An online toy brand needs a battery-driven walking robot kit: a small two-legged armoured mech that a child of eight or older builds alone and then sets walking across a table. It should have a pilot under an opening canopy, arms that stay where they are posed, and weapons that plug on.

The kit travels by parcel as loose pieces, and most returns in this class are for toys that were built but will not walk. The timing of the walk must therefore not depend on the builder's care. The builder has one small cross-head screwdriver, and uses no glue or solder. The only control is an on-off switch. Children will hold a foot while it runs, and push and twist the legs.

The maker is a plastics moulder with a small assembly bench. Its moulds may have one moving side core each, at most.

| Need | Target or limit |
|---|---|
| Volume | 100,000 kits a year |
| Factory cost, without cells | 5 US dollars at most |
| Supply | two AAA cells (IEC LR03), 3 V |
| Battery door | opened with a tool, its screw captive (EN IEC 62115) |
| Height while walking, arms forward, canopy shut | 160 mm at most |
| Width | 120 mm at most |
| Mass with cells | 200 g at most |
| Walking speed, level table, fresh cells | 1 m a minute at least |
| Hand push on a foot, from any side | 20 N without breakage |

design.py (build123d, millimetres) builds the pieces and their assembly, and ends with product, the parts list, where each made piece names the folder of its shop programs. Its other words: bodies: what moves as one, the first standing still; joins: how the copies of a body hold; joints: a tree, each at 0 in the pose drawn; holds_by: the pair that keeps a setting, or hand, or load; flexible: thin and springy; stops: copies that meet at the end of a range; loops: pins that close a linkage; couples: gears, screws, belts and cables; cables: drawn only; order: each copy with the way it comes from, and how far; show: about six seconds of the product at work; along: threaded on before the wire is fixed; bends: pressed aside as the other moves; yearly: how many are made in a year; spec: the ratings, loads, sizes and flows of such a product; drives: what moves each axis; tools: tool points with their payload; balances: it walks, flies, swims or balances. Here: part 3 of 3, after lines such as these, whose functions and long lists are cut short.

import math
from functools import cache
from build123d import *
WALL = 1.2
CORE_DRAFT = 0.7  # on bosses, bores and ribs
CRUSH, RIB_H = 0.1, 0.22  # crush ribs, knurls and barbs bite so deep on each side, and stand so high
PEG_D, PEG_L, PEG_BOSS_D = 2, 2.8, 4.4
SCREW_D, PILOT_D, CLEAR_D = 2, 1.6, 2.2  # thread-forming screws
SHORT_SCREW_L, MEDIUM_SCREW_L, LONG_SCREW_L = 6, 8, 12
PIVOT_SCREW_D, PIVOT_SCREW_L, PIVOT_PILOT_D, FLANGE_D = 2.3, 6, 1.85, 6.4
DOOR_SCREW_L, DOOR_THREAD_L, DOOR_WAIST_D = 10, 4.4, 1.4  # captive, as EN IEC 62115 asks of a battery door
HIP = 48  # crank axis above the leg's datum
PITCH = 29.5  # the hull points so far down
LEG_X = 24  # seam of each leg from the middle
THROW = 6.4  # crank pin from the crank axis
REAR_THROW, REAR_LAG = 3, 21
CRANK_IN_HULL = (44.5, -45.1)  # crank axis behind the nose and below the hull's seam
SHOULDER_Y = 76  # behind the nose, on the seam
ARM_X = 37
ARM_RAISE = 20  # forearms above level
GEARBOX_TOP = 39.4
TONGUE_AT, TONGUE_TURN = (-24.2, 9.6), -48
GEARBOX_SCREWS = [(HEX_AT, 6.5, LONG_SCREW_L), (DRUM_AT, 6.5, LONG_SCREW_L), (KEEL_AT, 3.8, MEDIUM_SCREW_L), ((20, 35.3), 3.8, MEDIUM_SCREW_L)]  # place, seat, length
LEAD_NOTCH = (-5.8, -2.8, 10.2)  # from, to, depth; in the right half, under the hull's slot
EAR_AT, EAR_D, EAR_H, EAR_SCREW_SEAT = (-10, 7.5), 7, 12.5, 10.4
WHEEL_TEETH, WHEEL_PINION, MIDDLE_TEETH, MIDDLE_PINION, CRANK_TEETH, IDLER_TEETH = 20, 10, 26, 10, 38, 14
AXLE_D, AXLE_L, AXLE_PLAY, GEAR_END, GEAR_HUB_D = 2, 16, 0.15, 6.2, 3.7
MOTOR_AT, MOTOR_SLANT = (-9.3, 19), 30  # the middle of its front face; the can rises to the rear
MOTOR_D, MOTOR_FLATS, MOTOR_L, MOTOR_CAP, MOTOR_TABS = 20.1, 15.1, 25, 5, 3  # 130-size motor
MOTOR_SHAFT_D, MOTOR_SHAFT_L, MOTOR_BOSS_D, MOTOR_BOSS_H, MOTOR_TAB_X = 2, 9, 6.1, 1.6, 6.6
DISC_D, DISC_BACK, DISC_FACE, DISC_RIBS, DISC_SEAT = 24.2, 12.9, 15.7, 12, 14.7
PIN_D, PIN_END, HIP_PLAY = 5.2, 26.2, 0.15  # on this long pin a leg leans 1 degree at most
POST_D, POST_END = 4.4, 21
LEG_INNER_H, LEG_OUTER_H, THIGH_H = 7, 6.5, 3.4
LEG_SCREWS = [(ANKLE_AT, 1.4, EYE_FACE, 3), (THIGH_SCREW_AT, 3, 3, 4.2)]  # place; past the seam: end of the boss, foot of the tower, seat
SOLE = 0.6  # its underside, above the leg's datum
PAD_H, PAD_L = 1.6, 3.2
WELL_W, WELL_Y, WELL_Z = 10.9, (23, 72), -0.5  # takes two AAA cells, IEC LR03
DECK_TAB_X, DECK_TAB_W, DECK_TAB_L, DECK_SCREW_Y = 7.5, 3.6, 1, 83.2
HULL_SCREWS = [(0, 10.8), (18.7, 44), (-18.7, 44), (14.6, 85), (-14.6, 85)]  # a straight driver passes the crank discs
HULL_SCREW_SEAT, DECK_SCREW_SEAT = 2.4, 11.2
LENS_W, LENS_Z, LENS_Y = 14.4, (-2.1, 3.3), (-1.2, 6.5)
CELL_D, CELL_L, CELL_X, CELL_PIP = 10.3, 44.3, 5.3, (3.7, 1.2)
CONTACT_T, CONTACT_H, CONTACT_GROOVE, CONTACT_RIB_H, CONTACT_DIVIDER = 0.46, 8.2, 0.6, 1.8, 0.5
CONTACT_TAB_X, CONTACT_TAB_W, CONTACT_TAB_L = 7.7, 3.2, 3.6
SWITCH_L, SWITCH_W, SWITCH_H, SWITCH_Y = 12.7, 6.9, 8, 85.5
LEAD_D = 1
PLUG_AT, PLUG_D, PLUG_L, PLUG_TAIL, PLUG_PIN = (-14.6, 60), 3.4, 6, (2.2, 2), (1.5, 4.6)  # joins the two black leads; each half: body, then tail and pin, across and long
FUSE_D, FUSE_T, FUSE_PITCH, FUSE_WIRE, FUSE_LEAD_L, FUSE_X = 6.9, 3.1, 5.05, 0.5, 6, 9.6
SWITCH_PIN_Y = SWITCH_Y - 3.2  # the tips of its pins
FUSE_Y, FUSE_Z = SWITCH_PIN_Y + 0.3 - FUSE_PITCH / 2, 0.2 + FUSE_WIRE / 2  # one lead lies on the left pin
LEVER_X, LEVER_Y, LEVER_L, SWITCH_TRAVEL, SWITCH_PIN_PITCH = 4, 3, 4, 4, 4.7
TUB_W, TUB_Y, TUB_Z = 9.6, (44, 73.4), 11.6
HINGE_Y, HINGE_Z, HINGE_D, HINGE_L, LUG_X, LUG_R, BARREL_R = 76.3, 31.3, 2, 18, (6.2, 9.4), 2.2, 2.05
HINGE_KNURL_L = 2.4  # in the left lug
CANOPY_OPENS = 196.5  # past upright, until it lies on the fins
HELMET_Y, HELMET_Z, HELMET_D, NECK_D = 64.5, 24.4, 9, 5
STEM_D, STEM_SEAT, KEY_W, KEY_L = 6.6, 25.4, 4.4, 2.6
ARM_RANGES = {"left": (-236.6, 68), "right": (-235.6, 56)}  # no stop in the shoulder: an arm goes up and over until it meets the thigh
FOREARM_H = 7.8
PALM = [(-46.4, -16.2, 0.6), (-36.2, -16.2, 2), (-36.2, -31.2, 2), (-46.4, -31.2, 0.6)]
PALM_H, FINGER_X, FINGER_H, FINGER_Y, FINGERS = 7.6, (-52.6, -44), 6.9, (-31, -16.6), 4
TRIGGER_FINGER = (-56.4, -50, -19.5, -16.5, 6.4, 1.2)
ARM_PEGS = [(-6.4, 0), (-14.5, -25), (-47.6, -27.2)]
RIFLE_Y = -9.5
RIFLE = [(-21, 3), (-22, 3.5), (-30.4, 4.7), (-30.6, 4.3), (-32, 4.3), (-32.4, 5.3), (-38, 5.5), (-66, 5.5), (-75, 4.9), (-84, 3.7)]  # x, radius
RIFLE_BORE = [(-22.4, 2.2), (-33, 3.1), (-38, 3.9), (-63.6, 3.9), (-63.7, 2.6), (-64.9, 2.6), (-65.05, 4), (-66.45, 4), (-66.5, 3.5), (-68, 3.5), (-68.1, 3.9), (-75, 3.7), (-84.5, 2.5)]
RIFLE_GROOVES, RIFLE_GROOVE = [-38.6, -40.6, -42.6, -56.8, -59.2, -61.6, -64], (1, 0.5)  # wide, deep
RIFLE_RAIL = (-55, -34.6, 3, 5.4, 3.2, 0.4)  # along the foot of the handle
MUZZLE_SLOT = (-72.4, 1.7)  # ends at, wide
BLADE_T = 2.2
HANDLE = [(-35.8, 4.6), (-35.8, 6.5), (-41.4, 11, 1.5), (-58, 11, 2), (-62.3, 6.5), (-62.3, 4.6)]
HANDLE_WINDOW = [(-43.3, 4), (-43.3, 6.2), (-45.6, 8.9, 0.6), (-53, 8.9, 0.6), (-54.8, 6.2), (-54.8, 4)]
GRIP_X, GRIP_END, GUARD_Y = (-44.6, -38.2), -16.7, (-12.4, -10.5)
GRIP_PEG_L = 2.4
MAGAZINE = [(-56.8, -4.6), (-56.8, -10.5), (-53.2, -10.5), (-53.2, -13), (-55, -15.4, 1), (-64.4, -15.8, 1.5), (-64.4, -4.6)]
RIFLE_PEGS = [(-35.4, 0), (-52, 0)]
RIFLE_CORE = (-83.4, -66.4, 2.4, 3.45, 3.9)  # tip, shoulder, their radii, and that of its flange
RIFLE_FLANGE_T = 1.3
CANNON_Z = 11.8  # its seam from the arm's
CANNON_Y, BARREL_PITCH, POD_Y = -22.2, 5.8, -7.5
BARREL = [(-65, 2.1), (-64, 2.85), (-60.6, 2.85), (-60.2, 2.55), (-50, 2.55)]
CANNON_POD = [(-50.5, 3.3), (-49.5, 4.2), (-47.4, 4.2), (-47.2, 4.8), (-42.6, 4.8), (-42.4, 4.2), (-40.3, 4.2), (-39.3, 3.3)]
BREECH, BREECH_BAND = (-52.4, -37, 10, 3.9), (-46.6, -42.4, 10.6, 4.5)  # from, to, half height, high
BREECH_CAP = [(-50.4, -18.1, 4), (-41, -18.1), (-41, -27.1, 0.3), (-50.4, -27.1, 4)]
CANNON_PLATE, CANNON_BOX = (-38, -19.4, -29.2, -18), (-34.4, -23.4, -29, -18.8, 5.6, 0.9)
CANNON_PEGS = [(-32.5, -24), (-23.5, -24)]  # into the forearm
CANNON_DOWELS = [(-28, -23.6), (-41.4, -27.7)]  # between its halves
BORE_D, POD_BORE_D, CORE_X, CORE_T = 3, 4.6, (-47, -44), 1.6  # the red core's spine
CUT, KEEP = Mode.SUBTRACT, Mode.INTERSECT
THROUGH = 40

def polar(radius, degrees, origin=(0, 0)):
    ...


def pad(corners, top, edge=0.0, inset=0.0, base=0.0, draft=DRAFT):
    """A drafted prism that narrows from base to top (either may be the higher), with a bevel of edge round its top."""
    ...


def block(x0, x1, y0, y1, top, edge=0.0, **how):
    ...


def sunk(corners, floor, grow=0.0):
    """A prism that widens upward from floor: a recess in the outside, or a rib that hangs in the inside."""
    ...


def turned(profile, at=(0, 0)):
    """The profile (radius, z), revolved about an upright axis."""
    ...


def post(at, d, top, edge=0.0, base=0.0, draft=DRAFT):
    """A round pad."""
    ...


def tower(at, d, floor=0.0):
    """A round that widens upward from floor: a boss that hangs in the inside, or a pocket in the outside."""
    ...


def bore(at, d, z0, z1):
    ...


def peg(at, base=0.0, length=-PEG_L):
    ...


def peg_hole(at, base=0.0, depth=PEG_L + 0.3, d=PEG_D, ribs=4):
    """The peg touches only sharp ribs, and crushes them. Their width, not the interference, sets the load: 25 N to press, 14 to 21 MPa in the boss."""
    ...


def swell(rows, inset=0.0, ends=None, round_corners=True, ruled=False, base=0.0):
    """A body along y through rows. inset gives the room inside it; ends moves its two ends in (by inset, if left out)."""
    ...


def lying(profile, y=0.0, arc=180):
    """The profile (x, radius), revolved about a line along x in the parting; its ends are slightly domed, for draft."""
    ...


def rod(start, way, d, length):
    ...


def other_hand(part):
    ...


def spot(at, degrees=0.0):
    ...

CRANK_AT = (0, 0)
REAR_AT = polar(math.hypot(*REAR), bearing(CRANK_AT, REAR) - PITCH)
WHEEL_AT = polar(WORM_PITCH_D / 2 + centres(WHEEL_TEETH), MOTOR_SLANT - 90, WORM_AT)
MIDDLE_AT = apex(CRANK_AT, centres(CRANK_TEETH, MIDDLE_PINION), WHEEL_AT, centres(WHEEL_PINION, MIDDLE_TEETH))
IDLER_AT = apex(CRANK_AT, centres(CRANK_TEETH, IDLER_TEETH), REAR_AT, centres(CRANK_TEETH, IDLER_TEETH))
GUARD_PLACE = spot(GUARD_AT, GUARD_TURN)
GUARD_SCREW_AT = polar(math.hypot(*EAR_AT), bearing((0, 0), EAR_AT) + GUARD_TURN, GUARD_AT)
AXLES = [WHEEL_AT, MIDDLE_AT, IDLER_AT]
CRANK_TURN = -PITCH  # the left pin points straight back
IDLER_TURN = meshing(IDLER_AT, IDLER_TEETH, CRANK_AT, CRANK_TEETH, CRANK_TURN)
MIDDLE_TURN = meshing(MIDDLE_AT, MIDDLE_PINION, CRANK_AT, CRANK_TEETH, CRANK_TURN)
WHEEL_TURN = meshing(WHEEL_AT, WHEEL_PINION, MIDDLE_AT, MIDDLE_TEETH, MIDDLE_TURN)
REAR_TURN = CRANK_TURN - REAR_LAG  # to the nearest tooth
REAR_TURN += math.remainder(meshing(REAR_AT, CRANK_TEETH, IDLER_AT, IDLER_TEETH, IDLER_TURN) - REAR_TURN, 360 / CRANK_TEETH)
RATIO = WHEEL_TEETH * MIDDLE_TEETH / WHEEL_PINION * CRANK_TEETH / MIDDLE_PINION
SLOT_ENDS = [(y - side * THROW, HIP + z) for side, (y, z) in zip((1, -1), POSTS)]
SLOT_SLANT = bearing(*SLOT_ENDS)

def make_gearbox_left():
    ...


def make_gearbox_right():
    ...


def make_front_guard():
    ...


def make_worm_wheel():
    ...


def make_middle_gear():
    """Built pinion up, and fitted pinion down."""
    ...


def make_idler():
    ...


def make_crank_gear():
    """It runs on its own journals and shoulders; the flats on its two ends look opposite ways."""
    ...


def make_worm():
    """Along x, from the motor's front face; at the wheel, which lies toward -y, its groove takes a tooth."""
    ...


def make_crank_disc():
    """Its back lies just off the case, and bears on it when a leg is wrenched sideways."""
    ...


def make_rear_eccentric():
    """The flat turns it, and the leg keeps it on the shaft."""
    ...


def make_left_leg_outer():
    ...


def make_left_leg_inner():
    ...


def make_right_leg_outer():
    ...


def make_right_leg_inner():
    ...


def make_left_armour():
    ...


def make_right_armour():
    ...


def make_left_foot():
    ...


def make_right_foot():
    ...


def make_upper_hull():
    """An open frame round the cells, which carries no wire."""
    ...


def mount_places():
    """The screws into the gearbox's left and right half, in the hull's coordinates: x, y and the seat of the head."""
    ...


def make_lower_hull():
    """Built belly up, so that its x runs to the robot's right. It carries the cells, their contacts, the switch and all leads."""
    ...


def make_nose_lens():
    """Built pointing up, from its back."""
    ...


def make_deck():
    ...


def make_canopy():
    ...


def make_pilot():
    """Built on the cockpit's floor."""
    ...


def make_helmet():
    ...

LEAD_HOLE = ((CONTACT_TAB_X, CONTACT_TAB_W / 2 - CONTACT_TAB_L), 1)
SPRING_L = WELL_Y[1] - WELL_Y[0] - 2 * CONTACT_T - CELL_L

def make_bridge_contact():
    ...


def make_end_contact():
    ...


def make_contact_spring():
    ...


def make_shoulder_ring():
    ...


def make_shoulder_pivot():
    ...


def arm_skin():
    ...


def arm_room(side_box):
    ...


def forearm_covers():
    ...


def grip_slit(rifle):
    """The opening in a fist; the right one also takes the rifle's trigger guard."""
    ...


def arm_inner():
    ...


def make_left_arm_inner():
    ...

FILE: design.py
def grip_socket():
    return Pos(sum(GRIP_X) / 2, RIFLE_Y + GRIP_END - GRIP_PEG_L - 0.2, 0) * Rot(-90, 0, 45) * peg_hole((0, 0), depth=2 * THROUGH)


def make_right_arm_inner():
    x, end, r = sum(GRIP_X) / 2, RIFLE_Y + GRIP_END, PEG_BOSS_D / 2
    with BuildPart() as shell:
        add(arm_inner())
        add([block(x - r, x + r, end - GRIP_PEG_L - 1, end, -r, 0.8), block(x - r, x + r, PALM[2][1] + 0.9, end, PALM_H - 1, draft=-CORE_DRAFT)])  # boss for the rifle's peg
        add([grip_slit(True), grip_socket()], mode=CUT)
    return shell.part


def make_left_arm_outer():
    with BuildPart() as shell:
        add(arm_skin())
        add([arm_room(False) - [tower(at, PEG_BOSS_D, FOREARM_H - PEG_L) for at in CANNON_PEGS], grip_slit(False)], mode=CUT)
        add([peg_hole(at, FOREARM_H, -PEG_L - 0.5) for at in CANNON_PEGS], mode=CUT)
        add([peg(at) for at in ARM_PEGS])
    return shell.part


def make_right_arm_outer():
    with BuildPart() as shell:
        add([arm_skin(), *forearm_covers(), block(*TRIGGER_FINGER)])
        add([arm_room(True), grip_slit(True)], mode=CUT)
        add([peg(at) for at in ARM_PEGS])
    return other_hand(shell.part)

@cache
def rifle_half():
    """Along its own axis, with y up from it."""
    (wide, deep), (slot_end, slot_wide), r = RIFLE_GROOVE, MUZZLE_SLOT, RIFLE[6][1]
    grooves = [(x + dx * wide / 2, r - dr * deep) for x in RIFLE_GROOVES for dx, dr in ((1.2, 0), (0.8, 1), (-0.8, 1), (-1.2, 0))]
    slit = [(slot_end, -slot_wide / 2, slot_wide / 2 - 0.05), (slot_end, slot_wide / 2, slot_wide / 2 - 0.05), (-90, slot_wide / 2), (-90, -slot_wide / 2)]
    with BuildPart() as half:
        add([lying([*RIFLE[:7], *grooves, *RIFLE[7:]]), block(*RIFLE_RAIL)])
        add(lying(RIFLE_BORE) - [tower(at, PEG_BOSS_D) for at in RIFLE_PEGS], mode=CUT)
        add([sunk(slit, 0), block(-90, slot_end, -7, 7, slot_wide / 2)], mode=CUT)
    return half.part


def make_rifle_frame():
    t, r = BLADE_T / 2, RIFLE[6][1]
    grip = [(GRIP_X[1], -4.6), (GRIP_X[1], GRIP_END, 0.8), (GRIP_X[0], GRIP_END, 0.8), (GRIP_X[0], GUARD_Y[0]), (MAGAZINE[2][0] - 1, GUARD_Y[0]), (MAGAZINE[2][0] - 1, GUARD_Y[1]), (GRIP_X[0], GUARD_Y[1]), (GRIP_X[0], -4.6)]
    with BuildPart() as blade:
        add([pad(corners, t, base=-t, draft=0) for corners in (HANDLE, grip, MAGAZINE)])
        add([pad(HANDLE_WINDOW, t, base=-t, draft=0), block(-90, 0, -r - 0.1, r + 0.1, -2, draft=0)], mode=CUT)
        add([block(-62.6, -57.6, y - 0.4, y + 0.4, way * (t + 0.3), base=way * t) for y in (-7.4, -9.2) for way in (1, -1)])
    with BuildPart() as frame:
        add([rifle_half(), blade.part, spot((sum(GRIP_X) / 2, GRIP_END), -90) * lying([(-1, PEG_D / 2), (GRIP_PEG_L - 0.3, PEG_D / 2), (GRIP_PEG_L, PEG_D / 2 - 0.3)], arc=360)])
        add([peg_hole(at) for at in RIFLE_PEGS], mode=CUT)
    return frame.part


def make_rifle_cover():
    with BuildPart() as cover:
        add([rifle_half(), *[peg(at) for at in RIFLE_PEGS]])
    return other_hand(cover.part)


def make_rifle_core():
    """Built pointing up, from its shoulder."""
    tip, shoulder, r_tip, r_base, flange = RIFLE_CORE
    length = shoulder - tip
    with BuildPart() as core:
        with BuildSketch(Plane.XZ):
            Polygon((r_base - 1.1, -RIFLE_FLANGE_T), (flange, -RIFLE_FLANGE_T), (flange, 0), (r_base, 0), (r_tip, length - 0.6), (r_tip - 0.7, length), (0, length), (0, length - 1.4), (r_tip - 1.1, length - 1.4), align=None)
        revolve(axis=Axis.Z)
    return core.part


BARRELS = [CANNON_Y + k * BARREL_PITCH for k in (-1, 0, 1)]


def breech(x0, x1, half, high, inset=0.0):
    return spot((0, CANNON_Y), -90) * swell([(x, -half, half, high, 3.6, 3.6) for x in (x0, x1)], inset)


def cannon_half(plate_high, band_high, extras=(), rooms=()):
    spine = block(CORE_X[0] - 0.1, CORE_X[1] + 0.1, BARRELS[0], POD_Y, CORE_T / 2 + 0.1)
    with BuildPart() as half:
        add([*[lying(BARREL, y) for y in BARRELS], block(-61.5, -50, BARRELS[0], BARRELS[-1], 1), lying(CANNON_POD, POD_Y), block(CORE_X[0] - 1.4, CORE_X[1] + 1.4, -14, -9, 2.2)])
        add([breech(*BREECH), breech(*BREECH_BAND[:3], band_high), block(*CANNON_PLATE, plate_high, 0.4), *extras])
        room = Part() + [breech(*BREECH, WALL), block(*CANNON_PLATE, plate_high - WALL, inset=WALL), *rooms]
        add(room - [tower(at, PEG_BOSS_D) for at in CANNON_DOWELS], mode=CUT)
        add([*[lying([(-66, BORE_D / 2), (-50, BORE_D / 2)], y) for y in BARRELS], lying([(-52, POD_BORE_D / 2), (-38, POD_BORE_D / 2)], POD_Y), spine], mode=CUT)
    return half.part


def make_cannon_outer():
    x0, x1, y0, y1, top, edge = CANNON_BOX
    middle = ((x0 + x1) / 2, (y0 + y1) / 2)
    with BuildPart() as half:
        add(cannon_half(2.7, BREECH_BAND[3], [block(*CANNON_BOX), pad(BREECH_CAP, top - 0.2, 0.3, base=2)], [block(x0, x1, y0, y1, top - WALL - 0.3, inset=WALL + 0.2)]))
        add([spot(middle, turn) * block(-4.8, 4.8, -0.4, 0.4, top - 0.4, base=top + 0.1) for turn in (45, -45)], mode=CUT)  # the cross on its magazine
        add([tower((-47, CANNON_Y - 0.4), 2.8, top - 0.6), *[tower((-43.4, CANNON_Y - 0.4 + dy), 1.2, top - 0.8) for dy in (-2.4, 2.4)]], mode=CUT)
        add([peg_hole(at, depth=PEG_L) for at in CANNON_DOWELS], mode=CUT)
    return half.part


def make_cannon_inner():
    high = CANNON_Z - FOREARM_H
    with BuildPart() as half:
        add(cannon_half(high, high + 0.1))
        add([*[peg(at, high, PEG_L) for at in CANNON_PEGS], *[peg(at, length=0.3 - PEG_L) for at in CANNON_DOWELS]])
    return other_hand(half.part)


def make_cannon_core():
    tip, front, back = BARREL[0][0] + 0.5, CANNON_POD[0][0] + 0.4, CANNON_POD[-1][0] - 0.4
    with BuildPart() as core:
        add(block(*CORE_X, BARRELS[0] - 1, POD_Y, CORE_T / 2, base=-CORE_T / 2, draft=0))
        add([rod((tip, y, 0), (1, 0, 0), BORE_D - 0.16, CORE_X[0] + 1 - tip) for y in BARRELS])
        add(rod((front, POD_Y, 0), (1, 0, 0), POD_BORE_D - 0.2, back - front))
    return core.part


# ---- Bought parts


def cross_recess(top, wide):
    return [spot((0, 0), turn) * block(-wide / 2, wide / 2, -0.25, 0.25, top - 0.9, base=top + 0.01, draft=8) for turn in (0, 90)]


@cache
def make_screw(length, waist_l=0):
    d = SCREW_D
    shank = [(d / 2, -waist_l), (DOOR_WAIST_D / 2, -waist_l), (DOOR_WAIST_D / 2, 0)] if waist_l else [(d / 2, 0)]
    with BuildPart() as screw:
        add(turned([(0, -length), (0.1 * d, -length), (d / 2, 0.8 * d - length), *shank, (1.9, 0), (1.9, 0.96), (1.3, 1.66), (0, 1.66)]))
        add(cross_recess(1.66, 2.1), mode=CUT)
    return screw.part


@cache
def make_flanged_screw(d):
    length, r = PIVOT_SCREW_L, FLANGE_D / 2
    with BuildPart() as screw:
        add(turned([(0, -length), (0.3 * d, -length), (d / 2, 0.8 - length), (d / 2, 0), (r, 0), (r, 0.5), (2.1, 0.6), (2, 1.3), (1.3, 1.8), (0, 1.8)]))
        add(cross_recess(1.8, 2.3), mode=CUT)
    return screw.part


def make_dowel(d, length):
    with BuildPart() as pin:
        Cylinder(d / 2, length, align=(Align.CENTER, Align.CENTER, Align.MIN))
        chamfer(pin.edges().filter_by(GeomType.CIRCLE), 0.2)
    return pin.part


def knurl(d, base, top):
    """Ten straight ridges on a steel pin."""
    return pad([polar(d / 2 + CRUSH - RIB_H * (k % 2), 18 * k) for k in range(20)], top, base=base, draft=0)


def make_hinge_pin():
    with BuildPart() as pin:
        add([make_dowel(HINGE_D, HINGE_L), knurl(HINGE_D, HINGE_L - 0.3, HINGE_L - 0.3 - HINGE_KNURL_L)])
    return pin.part


def make_cell():
    r, (pip_d, pip_h) = CELL_D / 2, CELL_PIP
    top = CELL_L - pip_h
    with BuildPart() as cell:
        add(turned([(0, 0), (r - 0.4, 0), (r, 0.5), (r, top - 0.5), (r - 0.4, top), (pip_d / 2, top), (pip_d / 2, CELL_L), (0, CELL_L)]))
    return cell.part


def make_motor():
    down = (Align.CENTER, Align.CENTER, Align.MAX)
    with BuildPart() as motor:
        for less, top, length in ((0, 0, MOTOR_L - MOTOR_CAP), (1, MOTOR_CAP - MOTOR_L, MOTOR_CAP)):  # can and end cap
            with BuildSketch(Plane.XY.offset(top)):
                Circle((MOTOR_D - less) / 2)
                Rectangle(MOTOR_D + 1, MOTOR_FLATS - less, mode=KEEP)
            extrude(amount=-length)
        fillet(motor.faces().sort_by(Axis.Z)[-1].edges(), 0.9)
        Cylinder(MOTOR_BOSS_D / 2, MOTOR_BOSS_H, align=(Align.CENTER, Align.CENTER, Align.MIN))
        Cylinder(MOTOR_SHAFT_D / 2 + 0.02, 2 * MOTOR_BOSS_H + 2, mode=CUT)
        with Locations((0, 0, -MOTOR_L)):
            Cylinder(MOTOR_BOSS_D / 2, MOTOR_TABS / 2, align=down)
        with Locations((-MOTOR_TAB_X, 0, -MOTOR_L), (MOTOR_TAB_X, 0, -MOTOR_L)):
            Box(0.4, 2, MOTOR_TABS, align=down)
    return motor.part


def make_motor_shaft():
    with BuildPart() as shaft:
        add(bore((0, 0), MOTOR_SHAFT_D, -MOTOR_BOSS_H - 0.9, MOTOR_SHAFT_L))
        chamfer(shaft.edges().group_by(Axis.Z)[-1], 0.2)
        add(knurl(MOTOR_SHAFT_D, MOTOR_SHAFT_L - 5, MOTOR_SHAFT_L - 1))
    return shaft.part


def make_capacitor():
    """In the motor's coordinates, with a lead on each of its terminals."""
    z = -MOTOR_L - MOTOR_TABS + 0.6
    with BuildPart() as capacitor:
        add(rod((-MOTOR_TAB_X - 0.6, 1.25, z), (1, 0, 0), 0.5, 2 * MOTOR_TAB_X + 1.2))
        add(rod((-1.9, 1.25, z), (1, 0, 0), 1.6, 3.8))
    return capacitor.part


def make_fuse():
    """Lying flat, with its leads toward -x."""
    with BuildPart() as fuse:
        Cylinder(FUSE_D / 2, FUSE_T)
        fillet(fuse.edges().filter_by(GeomType.CIRCLE), 0.7)
        add([rod((0, way * FUSE_PITCH / 2, 0), (-1, 0, 0), FUSE_WIRE, FUSE_LEAD_L) for way in (1, -1)])
    return fuse.part


def plug_half(way):
    """An insulated body from the face where the two halves meet, and the tail that its lead is crimped in."""
    tail_d, tail_l = PLUG_TAIL
    return [bore((0, 0), PLUG_D, 0, way * PLUG_L), bore((0, 0), tail_d, way * PLUG_L, way * (PLUG_L + tail_l))]


def make_lead_plug():
    with BuildPart() as plug:
        add([*plug_half(-1), post((0, 0), *PLUG_PIN, 0.4, draft=0)])
    return plug.part


def make_lead_socket():
    with BuildPart() as socket:
        add(plug_half(1))
        add(bore((0, 0), PLUG_PIN[0], 0, PLUG_PIN[1] + 0.4), mode=CUT)
    return socket.part


def make_switch():
    up = (Align.CENTER, Align.CENTER, Align.MIN)
    with BuildPart() as body:
        Box(SWITCH_L - 0.4, SWITCH_W - 0.4, SWITCH_H, align=up)
        with Locations((0, 0, 0.8)):
            Box(SWITCH_L, SWITCH_W, SWITCH_H - 0.8, align=up)
        with Locations((0, 0, SWITCH_H)):
            Box(LEVER_X + SWITCH_TRAVEL + 0.2, LEVER_Y + 0.2, 2, mode=CUT)
        with Locations(*[(k * SWITCH_PIN_PITCH, 0, -1.2) for k in (-1, 0, 1)]):
            Box(1.2, 0.4, 4)
    return body.part


def make_switch_lever():
    with BuildPart() as lever:
        with Locations((-SWITCH_TRAVEL / 2, 0, SWITCH_H - 0.95)):
            Box(LEVER_X, LEVER_Y, LEVER_L + 0.95, align=(Align.CENTER, Align.CENTER, Align.MIN))
    return lever.part


# ---- Where everything stands: x to the robot's left, its nose toward -y

SIDE = Location(Plane.YZ)
FLIP = Rot(0, 180, 0)
STANCE = Pos(0, 0, PAD_H - SOLE)
TILTED = STANCE * Pos(0, 0, HIP) * Rot(PITCH, 0, 0)
GEARBOX = TILTED * SIDE
CRANK, REAR_CRANK = GEARBOX * spot(CRANK_AT, CRANK_TURN), GEARBOX * spot(REAR_AT, REAR_TURN)
MOTOR = GEARBOX * spot(MOTOR_AT, MOTOR_SLANT) * Rot(0, -90, 0)
HULL = TILTED * Pos(0, -CRANK_IN_HULL[0], -CRANK_IN_HULL[1])
FORWARD, REARWARD = Rot(90, 0, 0), Rot(-90, 0, 0)  # in the hull, for what is built pointing up
SWITCH = HULL * Pos(0, SWITCH_Y, 0) * REARWARD
SHOULDER = HULL * Pos(0, SHOULDER_Y, 0) * SIDE
SHOULDERS = [SHOULDER, SHOULDER * Rot(180, 0, 0)]
FUSE = HULL * Pos(FUSE_X, FUSE_Y, FUSE_Z)
PLUG = HULL * Pos(*PLUG_AT, 0) * REARWARD
LEFT_LEG, RIGHT_LEG = (STANCE * Pos(side * LEG_X, side * THROW, 0) * SIDE for side in (1, -1))
LEFT_ARM, RIGHT_ARM = (SHOULDER * Rot(0, 0, -PITCH - ARM_RAISE) * Pos(0, 0, side * ARM_X) for side in (1, -1))
RIFLE_AT, CANNON_AT = RIGHT_ARM * Pos(0, RIFLE_Y, 0), LEFT_ARM * Pos(0, 0, CANNON_Z)
CELL_Z, CONTACT_Y = WELL_Z + CELL_D / 2, (WELL_Y[0] + CONTACT_T, WELL_Y[1] - CONTACT_T)
MINUS_POLES = [HULL * Pos(-CELL_X, CONTACT_Y[0], CELL_Z) * REARWARD, HULL * Pos(CELL_X, CONTACT_Y[1], CELL_Z) * FORWARD]


def seated(frame, at, z):
    """A screw's place, with its head away from the frame's seam."""
    return frame * Pos(*at, z) * (FLIP if z < 0 else Pos())


def gearbox_screws(length):
    return [seated(GEARBOX, at, seat) for at, seat, screw in GEARBOX_SCREWS if screw == length]


SHORT_SCREWS = {"guard": [seated(GEARBOX, GUARD_SCREW_AT, side * EAR_SCREW_SEAT) for side in (1, -1)],
                "mount": [HULL * Pos(*at) for at in mount_places()],
                "hull": [seated(HULL, at, -HULL_SCREW_SEAT) for at in HULL_SCREWS],
                "left leg": [seated(LEFT_LEG, at, -seat) for at, _, _, seat in LEG_SCREWS],
                "right leg": [seated(RIGHT_LEG, at, seat) for at, _, _, seat in LEG_SCREWS]}

if __name__ == "__main__":
    crank_gear, crank_disc, rear_eccentric = make_crank_gear(), make_crank_disc(), make_rear_eccentric()
    shoulder_ring, shoulder_pivot, end_contact = make_shoulder_ring(), make_shoulder_pivot(), make_end_contact()
    axle, cell, contact_spring = make_dowel(AXLE_D, AXLE_L), make_cell(), make_contact_spring()
    assembly = Compound(children=[
        GEARBOX * FLIP * make_gearbox_right(),  # Gearbox right-1
        GEARBOX * make_gearbox_left(),  # Gearbox left-1
        GEARBOX * GUARD_PLACE * make_front_guard(),  # Front guard-1
        *[GEARBOX * Pos(*at, -AXLE_L / 2) * axle for at in AXLES],  # Axle
        MOTOR * make_motor(),  # Motor-1
        MOTOR * make_motor_shaft(),  # Motor shaft-1
        MOTOR * make_capacitor(),  # Capacitor-1
        MOTOR * Rot(0, -90, 0) * make_worm(),  # Worm-1
        GEARBOX * spot(WHEEL_AT, WHEEL_TURN) * make_worm_wheel(),  # Worm wheel-1
        GEARBOX * spot(MIDDLE_AT, MIDDLE_TURN) * FLIP * make_middle_gear(),  # Middle gear-1
        GEARBOX * spot(IDLER_AT, IDLER_TURN) * FLIP * make_idler(),  # Idler-1
        *[shaft * crank_gear for shaft in (CRANK, REAR_CRANK)],  # Crank gear
        *[place * crank_disc for place in (CRANK, CRANK * FLIP)],  # Crank disc
        *[place * rear_eccentric for place in (REAR_CRANK, REAR_CRANK * FLIP)],  # Rear eccentric
        LEFT_LEG * make_left_leg_outer(),  # Left leg outer-1
        LEFT_LEG * FLIP * make_left_leg_inner(),  # Left leg inner-1
        LEFT_LEG * Pos(0, 0, THIGH_H) * make_left_armour(),  # Left armour-1
        Pos(LEG_X, THROW, PAD_H) * make_left_foot(),  # Left foot-1
        RIGHT_LEG * FLIP * make_right_leg_outer(),  # Right leg outer-1
        RIGHT_LEG * make_right_leg_inner(),  # Right leg inner-1
        RIGHT_LEG * FLIP * Pos(0, 0, THIGH_H) * make_right_armour(),  # Right armour-1
        Pos(-LEG_X, -THROW, PAD_H) * make_right_foot(),  # Right foot-1
        HULL * FLIP * make_lower_hull(),  # Lower hull-1
        HULL * make_upper_hull(),  # Upper hull-1
        HULL * Pos(0, LENS_Y[1], sum(LENS_Z) / 2) * FORWARD * make_nose_lens(),  # Nose lens-1
        SWITCH * make_switch(),  # Switch-1
        SWITCH * make_switch_lever(),  # Switch lever-1
        FUSE * make_fuse(),  # Fuse-1
        PLUG * make_lead_plug(),  # Lead plug-1
        PLUG * make_lead_socket(),  # Lead socket-1
        HULL * Pos(0, CONTACT_Y[0], WELL_Z) * FORWARD * make_bridge_contact(),  # Bridge contact-1
        HULL * Pos(0, WELL_Y[1], WELL_Z) * FORWARD * end_contact,  # End contact-1
        HULL * Pos(0, CONTACT_Y[1], WELL_Z) * FORWARD * FLIP * end_contact,  # End contact-2
        *[pole * contact_spring for pole in MINUS_POLES],  # Contact spring
        *[pole * Pos(0, 0, SPRING_L) * cell for pole in MINUS_POLES],  # Cell
        HULL * make_deck(),  # Deck-1
        HULL * Pos(0, 0, TUB_Z) * make_pilot(),  # Pilot-1
        HULL * Pos(0, HELMET_Y, HELMET_Z) * make_helmet(),  # Helmet-1
        HULL * make_canopy(),  # Canopy-1
        HULL * Pos(-HINGE_L / 2, HINGE_Y, HINGE_Z) * SIDE * make_hinge_pin(),  # Hinge pin-1
        *[place * shoulder_ring for place in SHOULDERS],  # Shoulder ring
        *[place * shoulder_pivot for place in SHOULDERS],  # Shoulder pivot
        LEFT_ARM * FLIP * make_left_arm_inner(),  # Left arm inner-1
        LEFT_ARM * make_left_arm_outer(),  # Left arm outer-1
        RIGHT_ARM * make_right_arm_inner(),  # Right arm inner-1
        RIGHT_ARM * FLIP * make_right_arm_outer(),  # Right arm outer-1
        RIFLE_AT * make_rifle_frame(),  # Rifle frame-1
        RIFLE_AT * FLIP * make_rifle_cover(),  # Rifle cover-1
        RIFLE_AT * Pos(RIFLE_CORE[1], 0, 0) * Rot(0, -90, 0) * make_rifle_core(),  # Rifle core-1
        CANNON_AT * FLIP * make_cannon_inner(),  # Cannon inner-1
        CANNON_AT * make_cannon_outer(),  # Cannon outer-1
        CANNON_AT * make_cannon_core(),  # Cannon core-1
        *[place * make_screw(SHORT_SCREW_L) for places in SHORT_SCREWS.values() for place in places],  # Screw
        *[place * make_screw(MEDIUM_SCREW_L) for place in (*[shoulder * Pos(0, 0, STEM_SEAT) * FLIP for shoulder in SHOULDERS], *gearbox_screws(MEDIUM_SCREW_L))],  # Medium screw
        *[place * make_screw(LONG_SCREW_L) for place in gearbox_screws(LONG_SCREW_L)],  # Long screw
        seated(HULL, (0, DECK_SCREW_Y), DECK_SCREW_SEAT) * make_screw(DOOR_SCREW_L, DOOR_SCREW_L - DOOR_THREAD_L),  # Door screw-1
        *[seated(CRANK, (0, 0), side * DISC_SEAT) * make_flanged_screw(SCREW_D) for side in (1, -1)],  # Disc screw
        *[seated(shaft, (side * throw, 0), side * end) * make_flanged_screw(PIVOT_SCREW_D) for shaft, throw, end in ((CRANK, THROW, PIN_END), (REAR_CRANK, REAR_THROW, POST_END)) for side in (1, -1)],  # Pivot screw
    ])


def point(frame, x=0.0, y=0.0, z=0.0):
    return [round(v, 4) for v in (frame * Pos(x, y, z)).position]


def heading(frame, x, y, z):
    return [round(v, 5) for v in (frame * Pos(x, y, z)).position - frame.position]


def copies(name, count):
    return [f"{name}-{k + 1}" for k in range(count)]


def screws(where):
    wheres = [name for name, places in SHORT_SCREWS.items() for _ in places]
    return [f"Screw-{k + 1}" for k, name in enumerate(wheres) if name == where]


def made(material, finish, *names):
    return {name: {"folder": name.lower().replace(" ", "_"), "material": material, "finish": finish} for name in names}


def flanged(d, pitch):
    return {"bought": f"thread-forming screw with washer head {d} x {PIVOT_SCREW_L}", "material": "steel", "finish": "nickel", "grams": 0.4,
            "threads": [{"male": True, "d": d, "pitch": -pitch, "from": [0, 0, 0], "to": [0, 0, -PIVOT_SCREW_L]}]}


def hinge(name, on, moves, at, **more):
    return {"name": name, "type": "hinge", "on": on, "moves": moves, "at": at, "axis": LEFT, **more}


def put(names, way, travel=30):
    return {"put": [names] if isinstance(names, str) else names, "from": way, "travel": travel}


def lead(colour, *places):
    """A wire through places (frame, point, direction)."""
    return {"d": LEAD_D, "finish": f"{colour} plastic", "through": [["trunk", point(frame, *at), heading(frame, *Vector(way).normalized())] for frame, at, way in places]}


LEFT, RIGHT, UP, DOWN, BACK = [1, 0, 0], [-1, 0, 0], heading(HULL, 0, 0, 1), heading(HULL, 0, 0, -1), heading(HULL, 0, 1, 0)
HANDS = [(1, "left", "Left", LEFT, RIGHT), (2, "right", "Right", RIGHT, LEFT)]  # copy number, names, outward and inward
MOTOR_NAME, SWITCH_NAME = "small brushed DC motor 130, 3 V, 12000 rpm, knurled shaft", "slide switch SPDT, 12.7 x 6.9, 4 mm travel, lever 4"
MOTOR_RATED, MOTOR_STALL, MOTOR_RPM = 0.0007, 0.0023, 8600  # N m, and its speed at the rated load, on fresh AAA cells
WHITE, GREY, RED, ORANGE = "#f2f1ee plastic", "#969ca1 plastic", "#e8300f plastic", "clear #ff5000"
PLUG_NAME = "insulated in-line plug and socket, 1 pole, 1.5 mm pin, 3 A"
LEAD_Z, TAB_Z, TAIL_Y = -3, WELL_Z + LEAD_HOLE[0][1], PLUG_L + PLUG_TAIL[1]  # the leads run under the cells


def motor_lead(side):
    """From a terminal of the motor forward under the gearbox's top, and up through its notch and the hull's slot."""
    x, y, z = sum(LEAD_NOTCH[:2]) / 2 + 0.6 * side, GEARBOX_TOP - WALL - 1, 1.2 + 0.55 * side - LEAD_NOTCH[2]
    terminal = (MOTOR, (side * (MOTOR_TAB_X + 0.2), 0.4, -MOTOR_L - 2), (0, 1, -0.3))
    crossing = [(GEARBOX, (14.4, y - 0.2, 2), (0, 0, -1)), (GEARBOX, (14.4, y - 0.2, -4), (0, 0, -1))] if side > 0 else []
    return [terminal, *crossing, (GEARBOX, (10, y, z), (-1, 0, 0)), (GEARBOX, (x + 1.4, y, z), (-1, 0, 0)), *[(GEARBOX, (x, up, z), (0, 1, 0)) for up in (y + 1.4, GEARBOX_TOP + WALL)]]


def run(*places):
    """Places (x, y, z, heading in the plan) in the hull."""
    return [(HULL, (x, y, z), (*polar(1, degrees), 0)) for x, y, z, degrees in places]


product = {
    "name": "Walking mech kit",
    "yearly": 100000,
    "pieces": {
        **made("ABS", GREY, "Gearbox right", "Gearbox left", "Front guard", "Left armour", "Right armour", "Left foot", "Right foot", "Deck", "Rifle frame", "Rifle cover", "Cannon inner", "Cannon outer"),
        **made("ABS", WHITE, "Lower hull", "Upper hull", "Left leg outer", "Left leg inner", "Right leg outer", "Right leg inner", "Left arm inner", "Left arm outer", "Right arm inner", "Right arm outer"),
        **made("ABS", RED, "Pilot", "Helmet", "Shoulder ring", "Rifle core", "Cannon core"),
        **made("acetal (POM)", RED, "Crank disc", "Rear eccentric"),
        "Shoulder pivot": {"folder": "shoulder_pivot", "material": "acetal (POM)", "finish": RED, "flexible": True},  # only its two bows bend, as the detent's springs; the stem is rigid
        **made("acetal (POM)", WHITE, "Crank gear", "Worm wheel"),
        **made("PA6", WHITE, "Worm", "Middle gear", "Idler"),
        **made("PS", ORANGE, "Canopy"),
        **made("PS", "#f53c0a plastic", "Nose lens"),
        **made("brass C260", "nickel", "Bridge contact", "End contact"),
        **made("spring steel", "nickel", "Contact spring"),
        "Motor": {"bought": MOTOR_NAME, "material": "steel", "finish": "zinc steel", "grams": 16.6},
        "Motor shaft": {"bought": MOTOR_NAME, "material": "steel", "finish": "steel", "grams": 0.27},
        "Capacitor": {"bought": "axial ceramic capacitor 100 nF 50 V", "material": "ceramic", "finish": "#d9a441 paint", "grams": 0.1},
        "Switch": {"bought": SWITCH_NAME, "material": "steel", "finish": "zinc steel", "grams": 1.54},
        "Switch lever": {"bought": SWITCH_NAME, "material": "acetal (POM)", "finish": "black plastic", "grams": 0.3},
        "Fuse": {"bought": "resettable PTC fuse, radial, 6 V, holds 0.75 A, trips at 1.3 A", "material": "epoxy", "finish": "#e0b62a paint", "grams": 0.3},
        **{name: {"bought": PLUG_NAME, "material": "PA6", "finish": "black plastic", "grams": 0.15} for name in ("Lead plug", "Lead socket")},
        "Cell": {"bought": "CELL AAA", "grams": 11.5},  # alkaline
        "Axle": {"bought": f"ISO2338 {AXLE_D}x{AXLE_L}"},
        "Hinge pin": {"bought": f"knurled hinge pin {HINGE_D} x {HINGE_L}", "material": "steel", "finish": "nickel", "grams": 0.45},
        **{name: {"bought": f"TAPPING {SCREW_D}x{length}", "finish": "nickel"} for name, length in (("Screw", SHORT_SCREW_L), ("Medium screw", MEDIUM_SCREW_L), ("Long screw", LONG_SCREW_L))},
        "Door screw": {"bought": f"captive thread-forming screw {SCREW_D} x {DOOR_SCREW_L}, waisted to {DOOR_WAIST_D}", "material": "steel", "finish": "nickel", "grams": 0.25,
                       "threads": [{"male": True, "d": SCREW_D, "pitch": -0.8, "from": [0, 0, DOOR_THREAD_L - DOOR_SCREW_L], "to": [0, 0, -DOOR_SCREW_L]}]},
        "Disc screw": flanged(SCREW_D, 0.8),
        "Pivot screw": flanged(PIVOT_SCREW_D, 0.9),
    },
    "bodies": {
        **{f"{hand} leg": [f"{Hand} leg inner-1", f"{Hand} leg outer-1", f"{Hand} armour-1", f"{Hand} foot-1", *screws(f"{hand} leg")] for _, hand, Hand, _, _ in HANDS[::-1]},
        "trunk": ["Gearbox right-1", "Gearbox left-1", *copies("Axle", 3), "Motor-1", "Capacitor-1", "Medium screw-3", "Medium screw-4", *copies("Long screw", 2), "Front guard-1", *screws("guard"),
                  "Lower hull-1", "Upper hull-1", "Nose lens-1", "Switch-1", "Fuse-1", "Lead plug-1", "Lead socket-1", *copies("Shoulder ring", 2), *screws("mount"), *screws("hull"),
                  "Bridge contact-1", *copies("End contact", 2), *copies("Contact spring", 2), *copies("Cell", 2), "Deck-1", "Pilot-1", "Helmet-1", "Hinge pin-1", "Door screw-1"],
        "rotor": ["Motor shaft-1", "Worm-1"],
        "worm wheel": ["Worm wheel-1"],
        "middle gear": ["Middle gear-1"],
        "idler": ["Idler-1"],
        "crank": ["Crank gear-1", *copies("Crank disc", 2), *copies("Disc screw", 2), "Pivot screw-1", "Pivot screw-2"],
        "rear crank": ["Crank gear-2", *copies("Rear eccentric", 2), "Pivot screw-3", "Pivot screw-4"],
        "left arm": ["Shoulder pivot-1", "Medium screw-1", "Left arm inner-1", "Left arm outer-1", "Cannon inner-1", "Cannon outer-1", "Cannon core-1"],
        "right arm": ["Shoulder pivot-2", "Medium screw-2", "Right arm inner-1", "Right arm outer-1", "Rifle frame-1", "Rifle cover-1", "Rifle core-1"],
        "canopy": ["Canopy-1"],
        "switch lever": ["Switch lever-1"],
    },
    "joins": [
        ["Worm-1", "Motor shaft-1", "press"],
        ["Capacitor-1", "Motor-1", "solder"],
        ["Fuse-1", "Switch-1", "solder"],
        *[[f"Crank disc-{k}", "Crank gear-1", "press"] for k in (1, 2)],
        *[[f"Rear eccentric-{k}", "Crank gear-2", "press"] for k in (1, 2)],
        *[[f"{Hand} armour-1", f"{Hand} leg outer-1", "press"] for _, _, Hand, _, _ in HANDS],
        *[[f"{Hand} arm outer-1", f"{Hand} arm inner-1", "press"] for _, _, Hand, _, _ in HANDS],
        *[[contact, "Lower hull-1", "press"] for contact in ("Bridge contact-1", *copies("End contact", 2))],
        ["Contact spring-1", "Bridge contact-1", "solder"],
        ["Contact spring-2", "End contact-1", "solder"],
        ["Pilot-1", "Deck-1", "press"],
        ["Helmet-1", "Pilot-1", "press"],
        ["Hinge pin-1", "Deck-1", "press"],
        ["Rifle cover-1", "Rifle frame-1", "press"],
        ["Rifle frame-1", "Right arm inner-1", "press"],
        ["Cannon inner-1", "Cannon outer-1", "press"],
        ["Cannon inner-1", "Left arm outer-1", "press"],
    ],
    "joints": [
        hinge("right hip", "right leg", "crank", point(RIGHT_LEG, 0, HIP)),
        hinge("left hip", "crank", "left leg", point(LEFT_LEG, 0, HIP)),
        hinge("crank", "crank", "trunk", point(CRANK), axis=RIGHT),
        hinge("rear crank", "trunk", "rear crank", point(REAR_CRANK)),
        *[hinge(name, "trunk", name, point(GEARBOX, *at)) for name, at in zip(("worm wheel", "middle gear", "idler"), AXLES)],
        hinge("motor", "trunk", "rotor", point(MOTOR), axis=heading(MOTOR, 0, 0, 1)),
        *[hinge(f"{hand} shoulder", "trunk", f"{hand} arm", point(SHOULDER), range=list(ARM_RANGES[hand]), holds_by=[f"Shoulder pivot-{k}", f"Shoulder ring-{k}"]) for k, hand, _, _, _ in HANDS],
        hinge("canopy", "trunk", "canopy", point(HULL, 0, HINGE_Y, HINGE_Z), range=[-CANOPY_OPENS, 0], holds_by="hand"),
        {"name": "switch", "type": "slide", "on": "trunk", "moves": "switch lever", "at": point(SWITCH, z=SWITCH_H), "axis": LEFT, "range": [0, SWITCH_TRAVEL], "holds_by": ["Switch lever-1", "Switch-1"]},
    ],
    "stops": [
        *[{"joint": "left shoulder", "at": end, "between": ["Left arm inner-1", "Left armour-1"]} for end in ARM_RANGES["left"]],
        *[{"joint": "right shoulder", "at": end, "between": [first, "Right armour-1"]} for end, first in zip(ARM_RANGES["right"], ("Rifle frame-1", "Right arm inner-1"))],
        *[{"joint": "canopy", "at": end, "between": ["Canopy-1", "Deck-1"]} for end in (-CANOPY_OPENS, 0)],
    ],

    "loops": [{"type": "slot", "between": [leg, "rear crank"], "at": point(frame, *end), "axis": LEFT, "along": heading(frame, *polar(1, SLOT_SLANT), 0)}
              for leg, frame, end in zip(("left leg", "right leg"), (LEFT_LEG, RIGHT_LEG), SLOT_ENDS)],
    "couples": [
        {"follows": "worm wheel", "drive": "motor", "ratio": -1 / WHEEL_TEETH, "between": ["Worm wheel-1", "Worm-1"]},
        {"follows": "middle gear", "drive": "worm wheel", "ratio": -WHEEL_PINION / MIDDLE_TEETH, "between": ["Middle gear-1", "Worm wheel-1"]},
        {"follows": "crank", "drive": "middle gear", "ratio": -MIDDLE_PINION / CRANK_TEETH, "between": ["Crank gear-1", "Middle gear-1"]},
        {"follows": "idler", "drive": "crank", "ratio": -CRANK_TEETH / IDLER_TEETH, "between": ["Idler-1", "Crank gear-1"]},
        {"follows": "rear crank", "drive": "idler", "ratio": -IDLER_TEETH / CRANK_TEETH, "between": ["Crank gear-2", "Idler-1"]},
    ],
    "bends": [[f"Shoulder pivot-{k}", f"Shoulder ring-{k}"] for k in (1, 2)],
    # Through the greased 198 : 1 train, at 30 % efficiency, the crank has 0.041 N m at 44 turns a minute, and makes about 53 on a level floor; a step takes about 0.02.
    # Stalled, it gives 0.14 N m, with 22 MPa in the teeth; 20 N pushed on a foot gives 38. The worm holds any pose. The drive is listed at the motor, not at the crank
    "drives": [{"joint": "motor", "by": ["Motor-1", "Motor shaft-1"], "rated": MOTOR_RATED, "peak": MOTOR_STALL, "speed": 6 * MOTOR_RPM}],
    "tools": [{"on": "Rifle core-1", "at": point(RIFLE_AT, RIFLE_CORE[0]), "payload_kg": 0}, {"on": "Cannon core-1", "at": point(CANNON_AT, BARREL[0][0], CANNON_Y), "payload_kg": 0}],  # the arms carry only their weapons
    "balances": True,  # it walks, with no control: on one foot its weight stays 3 mm or more inside the pads of that foot, wherever the arms are set
    # One rail: 3 V from two AAA cells in series, 0.4 A walking and 1.4 A stalled, on 26 AWG leads.
    # Plus contact, red lead, motor (with 100 nF across it), black lead, plug and socket, black lead, slide switch, PTC fuse, black lead, minus contact. The switch is the only control.
    # All is soldered at the factory: the gearbox comes with the plus contact and the plug on its leads, the switch with the fuse, the minus contact and the socket.
    # The builder passes the gearbox's leads through the slot in the lower hull, pushes the contacts into their holders and joins plug and socket.
    "cables": [
        lead("red", *motor_lead(-1), *run((-11.4, 44, LEAD_Z, 110), (-14.4, 49, LEAD_Z, 90), (-10.6, 52.4, LEAD_Z + 0.4, 10), (-8.6, 58, LEAD_Z, 90), (-CONTACT_TAB_X, CONTACT_Y[1], TAB_Z, 90))),
        lead("black", *motor_lead(1), *run((-5, 41.4, LEAD_Z + 0.6, 0), (-1, 44.6, LEAD_Z + 0.6, 90), (-5, 47.8, LEAD_Z + 0.8, 180), (-11, 48, LEAD_Z + 1.6, 180), (PLUG_AT[0], PLUG_AT[1] - TAIL_Y, 0, 90))),
        lead("black", *run((PLUG_AT[0], PLUG_AT[1] + TAIL_Y, 0, 90), (PLUG_AT[0], 73, 0, 90), (-9, 79.4, 0, 0), (-3, 79.4, 0, 0), (0, SWITCH_PIN_Y, 0, 90))),
        lead("black", (FUSE, (0.6 - FUSE_LEAD_L, -FUSE_PITCH / 2, 0), (1, -0.5, -1)),
             *run((10.6, 76, LEAD_Z, 0), (14.2, 72, LEAD_Z, -90), (14.2, 63, LEAD_Z, -90), (11, 59.8, LEAD_Z, 180), (CONTACT_TAB_X, 63, LEAD_Z, 90), (CONTACT_TAB_X, CONTACT_Y[1], TAB_Z, 90))),
    ],
    "order": [
        {"put": ["Gearbox right-1"]},
        put(copies("Axle", 3), LEFT),
        put(copies("Crank gear", 2), LEFT),
        put("Idler-1", LEFT),
        {"group": "motor", "steps": [{"put": ["Motor-1", "Motor shaft-1"]}, put("Worm-1", heading(MOTOR, 0, 0, 1), 12), put("Capacitor-1", heading(MOTOR, 0, 1, 0), 12)]},
        put("@motor", LEFT),
        put("Worm wheel-1", LEFT),
        put("Middle gear-1", LEFT),
        put("Gearbox left-1", LEFT),
        put(["Medium screw-3", "Medium screw-4", *copies("Long screw", 2)], LEFT),
        put("Front guard-1", heading(GEARBOX, *polar(1, TONGUE_TURN + 180), 0)),
        *[put(screw, out, 15) for screw, out in zip(screws("guard"), (LEFT, RIGHT))],
        *[step for k, _, _, out, _ in HANDS for step in (put([f"Crank disc-{k}", f"Rear eccentric-{k}"], out, 15), put(f"Disc screw-{k}", out, 15))],
        put("Lower hull-1", UP),
        put(screws("mount"), UP),
        {"group": "switch", "steps": [{"put": ["Switch-1", "Switch lever-1"]}, put("Fuse-1", UP, 10)]},
        put("@switch", UP),
        {"group": "bridge", "steps": [{"put": ["Bridge contact-1"]}, put("Contact spring-1", BACK, 8)]},
        {"group": "minus contact", "steps": [{"put": ["End contact-1"]}, put("Contact spring-2", heading(HULL, 0, -1, 0), 8)]},
        *[put(contact, UP, 12) for contact in ("@bridge", "@minus contact", "End contact-2")],
        {"group": "plug", "steps": [{"put": ["Lead plug-1"]}, put("Lead socket-1", BACK, 8)]},
        put("@plug", UP, 8),
        put("Nose lens-1", UP),
        *[step for k, hand, Hand, out, inward in HANDS for step in (
            {"group": f"{hand} arm shells", "steps": [{"put": [f"{Hand} arm inner-1"]}, put(f"{Hand} arm outer-1", out, 12)]},
            {"group": f"{hand} arm", "steps": [{"put": [f"Shoulder pivot-{k}"]}, put(f"Shoulder ring-{k}", out, 12), put(f"@{hand} arm shells", out, 12), put(f"Medium screw-{k}", inward, 15)]},
            put(f"@{hand} arm", UP))],
        put("Upper hull-1", UP, 40),
        put(screws("hull"), DOWN, 80),
        *[step for k, hand, Hand, out, inward in HANDS for step in (
            {"group": f"{hand} leg", "steps": [{"put": [f"{Hand} leg outer-1"]}, put(f"{Hand} foot-1", inward, 45), put(f"{Hand} leg inner-1", inward, 50), put(screws(f"{hand} leg"), inward, 16)]},
            put(f"@{hand} leg", out, 50),
            put([f"Pivot screw-{k}", f"Pivot screw-{k + 2}"], out, 16),
            put(f"{Hand} armour-1", out, 12))],
        *[put(cell, UP) for cell in copies("Cell", 2)],
        {"group": "cockpit", "steps": [{"put": ["Deck-1"]}, put("Pilot-1", UP), put("Helmet-1", UP), put("Canopy-1", UP), put("Hinge pin-1", LEFT)]},
        {"put": ["@cockpit"], "path": [heading(HULL, 0, DECK_TAB_L + 0.2, 0), heading(HULL, 0, 0, 35)]},
        put("Door screw-1", UP, 30),
        {"group": "rifle", "steps": [{"put": ["Rifle frame-1"]}, put("Rifle core-1", RIGHT, 12), put("Rifle cover-1", RIGHT, 12)]},
        put("@rifle", heading(RIFLE_AT, 0, 1, 0), 20),
        {"group": "cannon", "steps": [{"put": ["Cannon inner-1"]}, put("Cannon core-1", LEFT, 12), put("Cannon outer-1", LEFT, 12)]},
        put("@cannon", LEFT, 15),
    ],
    "show": [
        {"move": {"switch": SWITCH_TRAVEL}, "seconds": 0.2},
        {"move": {"motor": -180 * RATIO}, "seconds": 3.2, "steady": True},
        {"move": {"switch": 0, "left shoulder": 22.5, "right shoulder": -67.5}, "seconds": 0.9},
        {"move": {"left shoulder": -45, "right shoulder": 0, "canopy": -140}, "seconds": 1},
        {"move": {"left shoulder": 0, "canopy": 0}, "seconds": 0.7},
    ],
    "spec": {"grams": 155, "volts": 3},
}
